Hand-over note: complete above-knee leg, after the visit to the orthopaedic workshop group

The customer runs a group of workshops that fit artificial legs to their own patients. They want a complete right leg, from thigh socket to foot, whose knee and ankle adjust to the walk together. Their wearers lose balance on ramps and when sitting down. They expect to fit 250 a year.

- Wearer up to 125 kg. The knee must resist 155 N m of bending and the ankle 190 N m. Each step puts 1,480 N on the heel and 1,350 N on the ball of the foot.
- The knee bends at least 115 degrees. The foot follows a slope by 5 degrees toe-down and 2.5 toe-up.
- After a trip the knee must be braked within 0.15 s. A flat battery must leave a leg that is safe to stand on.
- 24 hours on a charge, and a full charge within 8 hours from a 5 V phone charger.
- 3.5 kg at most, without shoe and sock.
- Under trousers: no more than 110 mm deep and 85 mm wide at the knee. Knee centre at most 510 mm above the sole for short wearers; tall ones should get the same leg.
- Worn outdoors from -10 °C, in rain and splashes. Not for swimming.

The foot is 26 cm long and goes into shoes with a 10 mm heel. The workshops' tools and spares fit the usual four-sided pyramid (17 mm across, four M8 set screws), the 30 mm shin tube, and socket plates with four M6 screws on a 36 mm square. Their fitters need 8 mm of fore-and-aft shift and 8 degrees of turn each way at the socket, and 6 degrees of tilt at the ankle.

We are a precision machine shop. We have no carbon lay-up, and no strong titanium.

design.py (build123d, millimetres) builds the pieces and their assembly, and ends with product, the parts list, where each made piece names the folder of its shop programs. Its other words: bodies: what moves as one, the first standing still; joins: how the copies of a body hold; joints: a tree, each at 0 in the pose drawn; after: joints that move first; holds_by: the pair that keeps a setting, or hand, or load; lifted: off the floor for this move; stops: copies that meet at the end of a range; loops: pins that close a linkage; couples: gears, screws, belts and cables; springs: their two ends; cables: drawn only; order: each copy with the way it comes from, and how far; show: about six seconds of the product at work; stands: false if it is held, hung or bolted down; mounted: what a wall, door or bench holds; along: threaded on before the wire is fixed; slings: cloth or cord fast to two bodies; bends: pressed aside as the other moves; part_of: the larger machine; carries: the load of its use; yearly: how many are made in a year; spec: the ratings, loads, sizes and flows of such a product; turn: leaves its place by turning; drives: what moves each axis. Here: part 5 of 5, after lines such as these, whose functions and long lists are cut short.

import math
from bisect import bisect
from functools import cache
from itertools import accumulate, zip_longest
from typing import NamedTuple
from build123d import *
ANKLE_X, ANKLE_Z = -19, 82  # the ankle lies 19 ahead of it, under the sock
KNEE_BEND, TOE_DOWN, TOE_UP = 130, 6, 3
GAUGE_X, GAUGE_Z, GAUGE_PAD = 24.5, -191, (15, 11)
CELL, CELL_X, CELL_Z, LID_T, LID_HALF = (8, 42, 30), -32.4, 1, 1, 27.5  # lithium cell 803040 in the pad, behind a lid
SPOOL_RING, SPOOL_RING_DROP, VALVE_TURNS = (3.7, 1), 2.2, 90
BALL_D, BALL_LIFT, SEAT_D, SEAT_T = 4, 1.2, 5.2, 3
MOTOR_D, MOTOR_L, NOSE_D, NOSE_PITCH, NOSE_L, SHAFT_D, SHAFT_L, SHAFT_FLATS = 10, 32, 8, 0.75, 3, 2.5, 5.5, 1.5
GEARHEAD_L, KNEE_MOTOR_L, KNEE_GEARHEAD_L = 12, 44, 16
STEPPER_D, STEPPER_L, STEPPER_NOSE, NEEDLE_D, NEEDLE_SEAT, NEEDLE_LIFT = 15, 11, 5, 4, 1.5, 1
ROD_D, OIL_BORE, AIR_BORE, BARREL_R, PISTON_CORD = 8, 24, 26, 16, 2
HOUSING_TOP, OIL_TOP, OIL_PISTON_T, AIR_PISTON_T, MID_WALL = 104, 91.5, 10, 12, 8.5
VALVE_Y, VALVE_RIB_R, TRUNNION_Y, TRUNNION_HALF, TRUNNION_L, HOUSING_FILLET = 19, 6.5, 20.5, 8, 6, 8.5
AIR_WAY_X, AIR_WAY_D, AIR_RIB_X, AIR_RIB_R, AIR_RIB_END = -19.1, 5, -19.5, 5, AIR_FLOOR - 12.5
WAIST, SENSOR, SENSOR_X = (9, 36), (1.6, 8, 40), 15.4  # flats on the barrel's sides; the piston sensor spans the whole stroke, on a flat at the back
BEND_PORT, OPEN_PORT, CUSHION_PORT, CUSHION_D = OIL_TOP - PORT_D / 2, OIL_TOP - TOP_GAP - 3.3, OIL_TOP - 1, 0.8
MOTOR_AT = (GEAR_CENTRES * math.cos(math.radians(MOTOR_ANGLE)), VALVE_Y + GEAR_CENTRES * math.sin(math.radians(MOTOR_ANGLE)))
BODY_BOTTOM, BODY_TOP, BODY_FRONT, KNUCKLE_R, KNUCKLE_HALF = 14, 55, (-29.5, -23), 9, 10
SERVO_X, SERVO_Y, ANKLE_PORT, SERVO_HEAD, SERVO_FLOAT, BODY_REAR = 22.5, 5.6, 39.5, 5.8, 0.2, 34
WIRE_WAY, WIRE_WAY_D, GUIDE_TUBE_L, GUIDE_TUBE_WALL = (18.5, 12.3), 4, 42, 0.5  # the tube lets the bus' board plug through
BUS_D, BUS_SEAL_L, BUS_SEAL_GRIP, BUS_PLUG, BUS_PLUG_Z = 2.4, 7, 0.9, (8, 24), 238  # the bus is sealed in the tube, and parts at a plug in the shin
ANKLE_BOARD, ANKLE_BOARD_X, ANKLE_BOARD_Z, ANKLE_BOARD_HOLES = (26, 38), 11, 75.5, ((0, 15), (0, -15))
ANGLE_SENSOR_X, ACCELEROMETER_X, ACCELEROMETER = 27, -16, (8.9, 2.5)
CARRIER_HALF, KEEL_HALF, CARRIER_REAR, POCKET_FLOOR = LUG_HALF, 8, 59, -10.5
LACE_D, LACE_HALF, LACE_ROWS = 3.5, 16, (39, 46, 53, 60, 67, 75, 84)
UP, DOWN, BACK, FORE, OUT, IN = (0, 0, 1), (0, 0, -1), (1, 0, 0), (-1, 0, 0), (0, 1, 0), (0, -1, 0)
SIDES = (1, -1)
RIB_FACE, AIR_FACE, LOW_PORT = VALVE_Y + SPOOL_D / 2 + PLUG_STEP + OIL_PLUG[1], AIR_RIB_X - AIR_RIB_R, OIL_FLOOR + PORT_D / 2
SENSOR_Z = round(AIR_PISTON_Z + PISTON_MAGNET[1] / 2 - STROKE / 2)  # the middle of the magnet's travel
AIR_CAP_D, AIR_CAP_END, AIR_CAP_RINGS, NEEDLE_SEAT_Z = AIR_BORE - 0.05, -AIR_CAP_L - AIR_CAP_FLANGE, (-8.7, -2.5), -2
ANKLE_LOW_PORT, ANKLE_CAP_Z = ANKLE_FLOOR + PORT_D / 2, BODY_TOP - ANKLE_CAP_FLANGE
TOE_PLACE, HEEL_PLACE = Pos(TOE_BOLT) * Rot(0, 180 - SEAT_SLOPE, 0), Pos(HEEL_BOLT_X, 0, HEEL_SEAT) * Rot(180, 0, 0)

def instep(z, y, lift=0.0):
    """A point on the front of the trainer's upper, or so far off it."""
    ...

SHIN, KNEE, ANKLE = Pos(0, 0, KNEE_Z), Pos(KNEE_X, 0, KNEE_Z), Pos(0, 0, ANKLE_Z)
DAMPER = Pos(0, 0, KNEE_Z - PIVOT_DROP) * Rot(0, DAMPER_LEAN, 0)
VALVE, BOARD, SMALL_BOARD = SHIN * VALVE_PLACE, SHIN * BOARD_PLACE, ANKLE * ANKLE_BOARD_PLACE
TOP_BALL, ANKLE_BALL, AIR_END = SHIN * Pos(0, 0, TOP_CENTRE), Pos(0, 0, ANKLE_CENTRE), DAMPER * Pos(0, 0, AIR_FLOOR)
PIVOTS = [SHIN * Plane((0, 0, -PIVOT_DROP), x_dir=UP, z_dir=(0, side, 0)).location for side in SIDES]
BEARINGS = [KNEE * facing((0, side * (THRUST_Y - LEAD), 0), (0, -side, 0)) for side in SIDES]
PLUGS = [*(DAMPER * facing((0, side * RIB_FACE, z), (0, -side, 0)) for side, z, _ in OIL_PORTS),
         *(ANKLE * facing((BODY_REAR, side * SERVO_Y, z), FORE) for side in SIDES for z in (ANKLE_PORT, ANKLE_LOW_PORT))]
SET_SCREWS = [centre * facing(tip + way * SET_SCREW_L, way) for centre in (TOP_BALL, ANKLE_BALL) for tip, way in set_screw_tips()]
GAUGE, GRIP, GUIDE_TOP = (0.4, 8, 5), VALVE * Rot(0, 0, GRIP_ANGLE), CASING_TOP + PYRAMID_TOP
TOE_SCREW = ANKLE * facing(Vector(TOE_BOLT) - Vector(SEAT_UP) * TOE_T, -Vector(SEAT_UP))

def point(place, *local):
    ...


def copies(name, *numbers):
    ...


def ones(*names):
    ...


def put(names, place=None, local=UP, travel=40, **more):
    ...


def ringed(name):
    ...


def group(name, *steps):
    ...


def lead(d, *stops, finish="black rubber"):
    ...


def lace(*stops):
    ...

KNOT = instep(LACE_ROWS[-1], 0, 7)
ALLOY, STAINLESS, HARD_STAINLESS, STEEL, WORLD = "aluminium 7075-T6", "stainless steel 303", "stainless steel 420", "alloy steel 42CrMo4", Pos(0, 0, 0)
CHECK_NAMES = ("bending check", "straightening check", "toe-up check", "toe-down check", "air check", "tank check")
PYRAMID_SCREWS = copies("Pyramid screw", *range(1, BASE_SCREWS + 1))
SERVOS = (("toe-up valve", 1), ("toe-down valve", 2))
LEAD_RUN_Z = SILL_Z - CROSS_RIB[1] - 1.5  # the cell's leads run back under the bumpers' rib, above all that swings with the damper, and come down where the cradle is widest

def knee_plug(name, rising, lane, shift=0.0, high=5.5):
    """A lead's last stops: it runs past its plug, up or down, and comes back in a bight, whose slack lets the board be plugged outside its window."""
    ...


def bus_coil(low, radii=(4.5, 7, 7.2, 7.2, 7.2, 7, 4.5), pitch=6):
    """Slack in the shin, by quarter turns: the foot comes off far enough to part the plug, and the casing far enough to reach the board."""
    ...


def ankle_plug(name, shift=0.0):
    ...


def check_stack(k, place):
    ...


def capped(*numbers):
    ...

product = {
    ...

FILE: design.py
    # Rails: the cell gives 3.7 V and 2 A through its protection, a fuse and the on/off switch; the socket takes 5 V and charges it with 0.15 A in under 8 hours.
    # Each board makes its own 3.3 V (0.1 A) for processors and sensors. Knee board: one bridge of 1.8 A for the bending valve's motor (0.75 A, six-core lead with its encoder),
    # two for the stepper (0.2 A a phase, four cores), inputs for the piston sensor and both gauges, and the four-core bus to the ankle (3.7 V, 0.6 A through a fuse of its own, two data cores).
    # Ankle board: one bridge for each servo (0.3 A, six-core ribbons with the encoders), inputs for the angle sensor and the accelerometer.
    # All three gear motors have one pin order, both ends of the bus another, and every lead is wired pin to pin. No two plugs of the knee board are alike.
    # There is no stop button. When switch, fuse or cell cut the supply, a reserve of 0.47 F on the knee board turns the bending valve to stance resistance
    # (its 0.12 C take 0.25 V from it), and the gearhead holds it there.
    "cables": [
        *(lead(1.2, ("shin", SHIN, (CELL_X + 3, shift, CELL_Z - CELL[2] / 2), DOWN), ("shin", SHIN, (-27.7, shift, -30), DOWN), ("shin", SHIN, (-27, -12, LEAD_RUN_Z - shift), (0.2, -1, 0)),
               ("shin", SHIN, (-19, -26.3, LEAD_RUN_Z - shift), (1, -0.6, 0)), ("shin", SHIN, (-4, -30.5, LEAD_RUN_Z - shift), (1, -0.05, 0)), ("shin", SHIN, (4 - shift, -30.5, LEAD_RUN_Z - 9), DOWN),
               ("shin", SHIN, (9 - shift, -29.8, -96), (0.3, 0.05, -1)), ("shin", SHIN, (19 - shift, -26.8, -114), (0.5, 0.2, -1)), *knee_plug("battery", -1, 23, shift, 7.5), finish=colour) for shift, colour in ((0.7, "red plastic"), (-0.7, "black plastic"))),
        lead(2, ("damper", DAMPER, (*MOTOR_AT, HOUSING_TOP - KNEE_MOTOR_L), DOWN), *knee_plug("valve motor", -1, 20.5)),
        lead(1.4, ("damper", DAMPER, (SENSOR_X + SENSOR[0] / 2, -SENSOR[1] / 2, SENSOR_Z + 10), (0.2, -1, -0.5)), *knee_plug("piston sensor", -1, 20)),
        lead(1.6, ("damper", AIR_END, (5.3, 5.3, AIR_CAP_END - 6), (1, 1, 0.3)), ("shin", SHIN, (16, 15.5, -183), (0.5, 0.3, 1)), *knee_plug("stepper", 1, 21)),
        *(lead(0.8, *start, *knee_plug("gauges", 1, 19.5, shift))
          for shift, start in ((-0.5, [("shin", SHIN, (GAUGE_X - 0.8, 4, GAUGE_Z), OUT), ("shin", SHIN, (21, 16, -179), (0, 0.2, 1))]),
                               (0.5, [("shin", SHIN, (0.8 - GAUGE_X, 4, GAUGE_Z), (0.4, 1, 0)), ("shin", SHIN, (0, 23.5, -190), BACK), ("shin", SHIN, (17, 19, -181), (0.5, -0.2, 1))]))),
        lead(BUS_D, ("shin", WORLD, (0, 0, BUS_PLUG_Z + BUS_PLUG[1]), UP), *bus_coil(BUS_PLUG_Z + BUS_PLUG[1] + 8)[:-1], ("shin", SHIN, (4.5, -5.5, -199), (0.8, -0.4, 1)),
             ("shin", SHIN, (18, -17.5, -180), (0.4, -0.2, 1)), *knee_plug("ankle", 1, 21.5)),
        lead(BUS_D, ankle_plug("bus")[:3] + (UP,), ("ankle", ANKLE, (0, 0, GUIDE_TOP - GUIDE_TUBE_L), UP),
             ("ankle", ANKLE, (0, 0, GUIDE_TOP), UP), *bus_coil(ANKLE_Z + GUIDE_TOP + 9.5), ("shin", WORLD, (0, 0, BUS_PLUG_Z), UP)),
        *(lead(0.6, ("ankle", ANKLE, (SERVO_X - 2, side * (SERVO_Y + 4.7), BODY_TOP + MOTOR_L - 3), (-0.6, side, 0)), ("ankle", ANKLE, (ANKLE_BOARD_X, side * 14.3, 82), FORE),
               ("ankle", ANKLE, (2.5, side * 11.3, 79.5), (0, -side, -0.2)), ankle_plug(name)) for side, name in zip(SIDES, ("toe-up", "toe-down"))),
        *(lead(0.8, *start, ("ankle", ANKLE, (WIRE_WAY[0] + shift, WIRE_WAY[1], BODY_BOTTOM + 2), UP), ("ankle", ANKLE, (WIRE_WAY[0] + shift, WIRE_WAY[1], BODY_TOP), UP),
               ("ankle", ANKLE, (ANKLE_BOARD_X, 14.3, 62 + shift), FORE), ("ankle", ANKLE, (2.5, 11.5, 61 + shift), IN), ankle_plug("sensors", shift))
          for shift, start in ((0.7, [("ankle", ANKLE, (ANGLE_SENSOR_X, 2.5, BODY_BOTTOM - 0.5), (-0.5, 1, -0.4))]),
                               (-0.7, [("foot", ANKLE, (ACCELEROMETER_X + 3, 2, POCKET_FLOOR), (0.5, 1, 0.7)), ("foot", ANKLE, (-9, 8.2, 6), UP), ("ankle", ANKLE, (-1, 11, 11.5), (1, 0.1, 0)), ("ankle", ANKLE, (13, 12.3, 11), BACK)]))),
        *(lace((instep(low, -side * LACE_HALF, 1), (0, side, 0.7)), (instep((low + high) / 2, 0, 4 + 1.5 * side), (0.5, side, 0.2)), (instep(high, side * LACE_HALF, 1), (0.3, side, -0.5)))
          for low, high in zip(LACE_ROWS, LACE_ROWS[1:]) for side in SIDES),
        lace((KNOT, (-0.3, 1, 0.4)), ((-70, 18, 88), (-1, 0.2, -0.7)), ((-98, 18, 71), (-0.3, -1, 0)), ((-80, 5, 78), (1, -0.3, 0.6)), (KNOT, (1, -0.3, 0.7))),
        lace((KNOT, (0.2, -1, -0.2)), ((-42, -27, 78), (0, -0.6, -1)), ((-50, -44, 48), (-0.6, -0.2, -1)), ((-64, -36, 56), (0.1, 0.7, 1)), (KNOT, (0.3, 1, 0.7))),
    ],
    # Rings, foot shell and sock are stretched over their places and the trainer is pulled on; each cylinder is filled with oil under vacuum before its fill screw goes in
    # The expander plugs are set before the spools' bores are honed, and the knee is filled on until the tank's piston has gone back 10
    "order": [
        group("oil piston", put("Oil piston-1"), ringed("Oil seal-1"), ringed("Piston back-up ring-1"), *(put(name, DAMPER, UP, 12) for name in ones("Relief poppet", "Relief spring", "Piston washer")),
              put("Damper rod-1", DAMPER, UP, 25), put("Tail rod-1", DAMPER, DOWN, 15)),
        group("air piston", put("Air piston-1"), ringed("Air seal-1"), ringed("Air back-up ring-1"), *(put(name, DAMPER, DOWN, 15) for name in ("Check ball-5", "Check spring-5", "Ball cage-5", "Seat ring-5", "Piston magnet-1"))),
        group("stepper", put(ones("Stepper", "Stepper shaft")), put("Air needle-1", DAMPER, UP, 10), ringed("Needle seal-1")),
        group("air cap", put("Air cap-1"), ringed("Air seal-2"), ringed("Air seal-3"), put("@stepper", DAMPER, DOWN, 25)),
        group("gland", put("Gland-1"), ringed("Oil seal-2"), put("Rod back-up ring-2", DAMPER, DOWN, 10), put("Rod seal-2", DAMPER, DOWN, 10), put("Guide bush-2", DAMPER, DOWN, 10)),
        group("top plate", put("Top plate-1"), put(copies("Home pin", 1, 2), DAMPER, UP, 10), put(ones("Knee motor", "Knee motor shaft"), DAMPER, DOWN, 15)),
        group("tank piston", put("Tank piston-1"), ringed("Tank seal-1")),
        group("tank plug", put("Tank plug-1"), ringed("Tank seal-2"), *(put(f"{name}-6", DAMPER, DOWN, 15) for name in ("Ball cage", "Check spring", "Check ball", "Seat ring"))),
        *(group(f"valve {k}", put(name), ringed(f"Valve seal-{k}")) for k, name in enumerate(("Bending valve-1", "Straightening valve-1", "Ankle valve-1", "Ankle valve-2"), 1)),
        group("knee eye", put("Knee rod eye-1"), put("Eye bush-1", WORLD, OUT, 15)),
        group("damper", put("Damper housing-1"), *(put(f"Port plug-{k}", PLUGS[k - 1], DOWN, 8) for k in range(1, 5)), put("Air way plug-1", DAMPER, DOWN, 15), put(copies("Air port plug", 1, 2), DAMPER, FORE, 8),
              put("Pivot bush-1", WORLD, OUT, 10), put("Pivot bush-2", WORLD, IN, 10), *(put(name, DAMPER, UP, 70) for name in ones("Rod back-up ring", "Rod seal", "Guide bush")),
              *(put(name, DAMPER, UP, 70) for name in ("Tank spring-1", "@tank piston", "@tank plug")),
              put("@oil piston", DAMPER, UP, 80), put("@air piston", DAMPER, DOWN, 70), put("@air cap", DAMPER, DOWN, 25),
              *check_stack(1, DAMPER), put("@valve 1", DAMPER, UP, 25), *check_stack(2, DAMPER), put("@valve 2", DAMPER, UP, 25), put(copies("Valve washer", 1, 2), DAMPER, UP, 15), put("Plate dowel-1", DAMPER, UP, 10),
              put("@top plate", DAMPER, UP, 90), put("@gland", DAMPER, UP, 70), *(put(name, DAMPER, UP, 15) for name in ones("Fill ring", "Fill screw", "Valve gear", "Pinion", "Gear hood", "Hood screw")),
              put("Valve lever-1", DAMPER, UP, 15), put("@knee eye", DAMPER, UP, 15), put("Piston sensor-1", DAMPER, BACK, 15)),
        group("chassis", put("Chassis-1"), *(put(f"Axle seal-{k}", BEARINGS[k - 1], DOWN, 15) for k in (1, 2)), *(put([f"Bearing cup-{k}", f"Bearing needles-{k}"], BEARINGS[k - 1], DOWN, 15) for k in (1, 2)),
              *(put(name, BEARINGS[k - 1], DOWN, 10) for k in (1, 2) for name in (f"Thrust washer-{k}", f"Axle seal-{k + 2}")),
              put("Slide nut-1", WORLD, DOWN, 35), put("Top pyramid-1", WORLD, UP, 10), put("Top bolt-1", WORLD, UP, 35)),
        group("pad", put("Knee pad-1"), put("Battery-1", WORLD, BACK, 40), put("Cell lid-1", WORLD, BACK, 40)),
        group("controls", put("Control cover-1"), put(ones("Key skin", "Port bung"), BOARD, UP, 15), put("Knee board-1", BOARD, DOWN, 15), put(copies("Board screw", 1, 2), BOARD, DOWN, 12)),
        group("ankle piston", put("Ankle piston-1"), ringed("Ankle seal-1")),
        group("ankle cap", put("Ankle cap-1"), ringed("Ankle seal-2"), ringed("Ankle rod seal-2")),
        group("ankle eye", put("Ankle rod eye-1"), put("Ankle eye bush-1", WORLD, OUT, 20)),
        group("ankle board", put("Board holder-1"), put("Ankle board-1", WORLD, FORE, 10), put(copies("Board screw", 3, 4), WORLD, FORE, 12)),
        group("casing", put("Ankle casing-1"), put("Flange dowel-3", WORLD, UP, 10), put("Ankle pyramid-1", WORLD, UP, 15), put(PYRAMID_SCREWS, WORLD, DOWN, 60), put("Guide tube-1", WORLD, UP, 45)),
        group("carrier", put("Carrier-1"), put(ones("Magnet", "Accelerometer"), WORLD, UP, 10)),
        group("base", put("Base clamp-1"), put(copies("Flange dowel", 1, 2), WORLD, UP, 10)),
        group("pylon", put("Receiver-1"), put("Shin tube-1", WORLD, UP, 30)),
        group("ankle", put("Ankle body-1"), put(copies("Port plug", 5, 6, 7, 8), WORLD, BACK, 8), put("Ankle bush-1", WORLD, OUT, 30), put("Ankle bush-2", WORLD, IN, 30), ringed("Ankle rod seal-1"),
              put("Angle sensor-1", WORLD, DOWN, 10), put("@ankle piston", WORLD, UP, 55), put("@ankle cap", WORLD, UP, 25), put("@ankle eye", WORLD, DOWN, 30),
              *(step for k in (3, 4) for step in (*check_stack(k, WORLD), put(f"@valve {k}", WORLD, UP, 25), put(f"Valve washer-{k}", WORLD, UP, 10), put([f"Valve motor-{k - 2}", f"Valve motor shaft-{k - 2}"], WORLD, UP, 15))),
              put("Servo pin-1", WORLD, OUT, 35), put("Fill ring-2", WORLD, UP, 10), put("Fill screw-2", WORLD, UP, 10), put("@ankle board", WORLD, UP, 35),
              put("@casing", WORLD, UP, 40), put(copies("Casing screw", 1, 2, 3, 4), WORLD, DOWN, 60), put("Bus seal-1", WORLD, UP, 10),
              put("@carrier", WORLD, DOWN, 30), put(copies("Pin", 2, 3), WORLD, IN, 45), *capped(5, 6, 7, 8),
              put("Toe spring-1", TOE_PLACE, UP, 50), put("Toe washer-1", TOE_SCREW, UP, 10), put("Toe bolt-1", TOE_SCREW, UP, 25), put("Heel spring-1", WORLD, DOWN, 20), put("Heel bolt-1", WORLD, DOWN, 20),
              put("Ankle cover-1", WORLD, UP, 60), put("@pylon", WORLD, UP, 25), *(put(f"Set screw-{k}", SET_SCREWS[k - 1], UP, 20) for k in range(5, 9))),
        group("poppet", put("Valve poppet-1"), put("Poppet washer-1", VALVE, UP, 20)),
        group("socket valve", put("Valve body-1"), put(copies("Drive pin", 1, 2), VALVE, UP, 10), put("Button spring-1", VALVE, UP, 12), put("Valve button-1", VALVE, UP, 10), put("@poppet", VALVE, DOWN, 20)),
        group("socket", put("Socket-1"), put("Socket anchor-1", WORLD, UP, 310), put("Anchor seal-1", WORLD, UP, 310), put("Valve seat-1", VALVE, UP, 15), put("Valve gasket-1", VALVE, UP, 20), put("@socket valve", VALVE, UP, 20),
              put(copies("Plate sleeve", 1, 2, 3, 4), WORLD, DOWN, 20), put("Socket adapter-1", WORLD, DOWN, 10), put(copies("Plate screw", 1, 2, 3, 4), WORLD, DOWN, 35)),
        put("Cradle-1"), *({"put": [f"Strain gauge-{k}"], "path": [[-side * GAUGE_X, 0, 0], [0, 0, -40]]} for k, side in enumerate(SIDES, 1)), put("@base", WORLD, DOWN, 15), put("Clamp screw-1", WORLD, DOWN, 70),
        *(put(f"Pivot insert-{k}", place, UP, 15) for k, place in enumerate(PIVOTS, 1)), put(copies("Bend bumper", 1, 2), WORLD, UP, 50),
        put("@damper", DAMPER, UP, 230), *(put(f"{name}-{k}", WORLD, (0, side, 0), 25) for k, side in enumerate(SIDES, 1) for name in ("Pivot pin", "Pivot cap")),
        *(put(name, WORLD, UP, 30) for name in copies("Stop pad", 1, 2)), put("Stop bar-1", WORLD, IN, 70), put("@chassis", WORLD, UP, 40),
        put("Knee axle-1", WORLD, IN, 75), put("Pin-1", WORLD, IN, 60), *capped(1, 2, 3, 4),
        put("@socket", WORLD, UP, 25), *(put(f"Set screw-{k}", SET_SCREWS[k - 1], UP, 25) for k in range(1, 5)),
        put("@pad", WORLD, FORE, 45), put("Inner guard-1", WORLD, IN, 45), put("Outer guard-1", WORLD, OUT, 45), put("@controls", WORLD, BACK, 30), put(copies("Cover screw", 1, 2), WORLD, BACK, 15),
        put("Bus plug-1", WORLD, DOWN, 50), put("@ankle", WORLD, DOWN, 50), put("Pinch bolt-1", WORLD, IN, 25), put("Heel pad-1", WORLD, DOWN, 10), put("Foot shell-1", in_place="opened"),
        put("Sock-1", in_place="opened"), put(ones("Shoe sole", "Shoe upper", "Shoe collar"), in_place="tied"),
    ],
    "show": [{"move": {"knee": 15, "ankle": -TOE_DOWN, "bending valve": 60, "toe-down valve": 45}, "seconds": 0.6},
             {"move": {"knee": 4, "ankle": TOE_UP, "toe-up valve": 65, "toe-down valve": 0}, "seconds": 0.8},
             {"move": {"knee": 65, "bending valve": 0, "air needle": 0.8}, "seconds": 0.9},
             {"move": {"knee": 60, "bending valve": 60}, "seconds": 0.2},
             {"move": {"knee": 0, "ankle": 0, "toe-up valve": 0, "air needle": 0}, "seconds": 0.6},
             {"move": {"knee": 125, "ankle": -TOE_DOWN, "bending valve": 45}, "seconds": 1.6},
             {"move": {"knee": 0, "ankle": 0, "bending valve": 0}, "seconds": 1.3}],
    "stands": False, "mounted": ones("Socket"), "part_of": "wearer's thigh",
    "carries": [{"on": ones("Toe spring", "Heel spring"), "newtons": 1230, "way": UP}],  # a wearer of 125 kg
    # At the ankle it damps 60 N m, and holds 190 N m when locked.
    "spec": {"grams": 3500, "volts": 3.7, "run_hours": 24,
             "loads": [{"in": "Damper housing-1", "bar": 200}, {"in": "Ankle body-1", "bar": 170}, {"joint": "knee", "newton_metres": 155}, {"joint": "ankle", "newton_metres": 190},
                       {"on": "Heel spring-1", "newtons": 1480, "way": UP, "at": point(ANKLE, 50, 0, -42.7)}, {"on": "Toe spring-1", "newtons": 1350, "way": UP, "at": point(ANKLE, -130, 12, -59)}],
             "flows": [{"of": "oil", "bar": 200, "bore": 0.6, "in": point(DAMPER, 0, VALVE_Y, LOW_PORT + 4), "out": point(DAMPER, 0, OIL_BORE / 2 + 2, BEND_PORT),
                        "open": {"bending check": BALL_LIFT}, "shut": {"bending check": BALL_LIFT, "bending valve": VALVE_TURNS}},
                       {"of": "oil", "bar": 30, "bore": 0.6, "in": point(DAMPER, 0, -OIL_BORE / 2 - 2, OPEN_PORT), "out": point(DAMPER, 0, -VALVE_Y, LOW_PORT + 4),
                        "open": {"straightening check": BALL_LIFT}, "shut": {"straightening check": 0}},
                       *({"of": "oil", "bar": 55, "bore": 0.6, **dict(zip(("in", "out")[::side], (point(ANKLE, SERVO_X - 5, side * SERVO_Y, z) for z in (ANKLE_LOW_PORT, ANKLE_PORT)))),
                          "open": {check: BALL_LIFT}, "shut": {check: BALL_LIFT, valve: VALVE_TURNS}} for side, check, (valve, _) in zip(SIDES, CHECK_NAMES[2:], SERVOS)),
                       {"of": "air", "bar": 8, "bore": 0.2, "in": point(AIR_END, 0, 0, 2), "out": point(DAMPER, AIR_WAY_X, 0, 10), "open": {"air needle": -NEEDLE_LIFT}, "shut": {"air needle": NEEDLE_LIFT}}]},
}
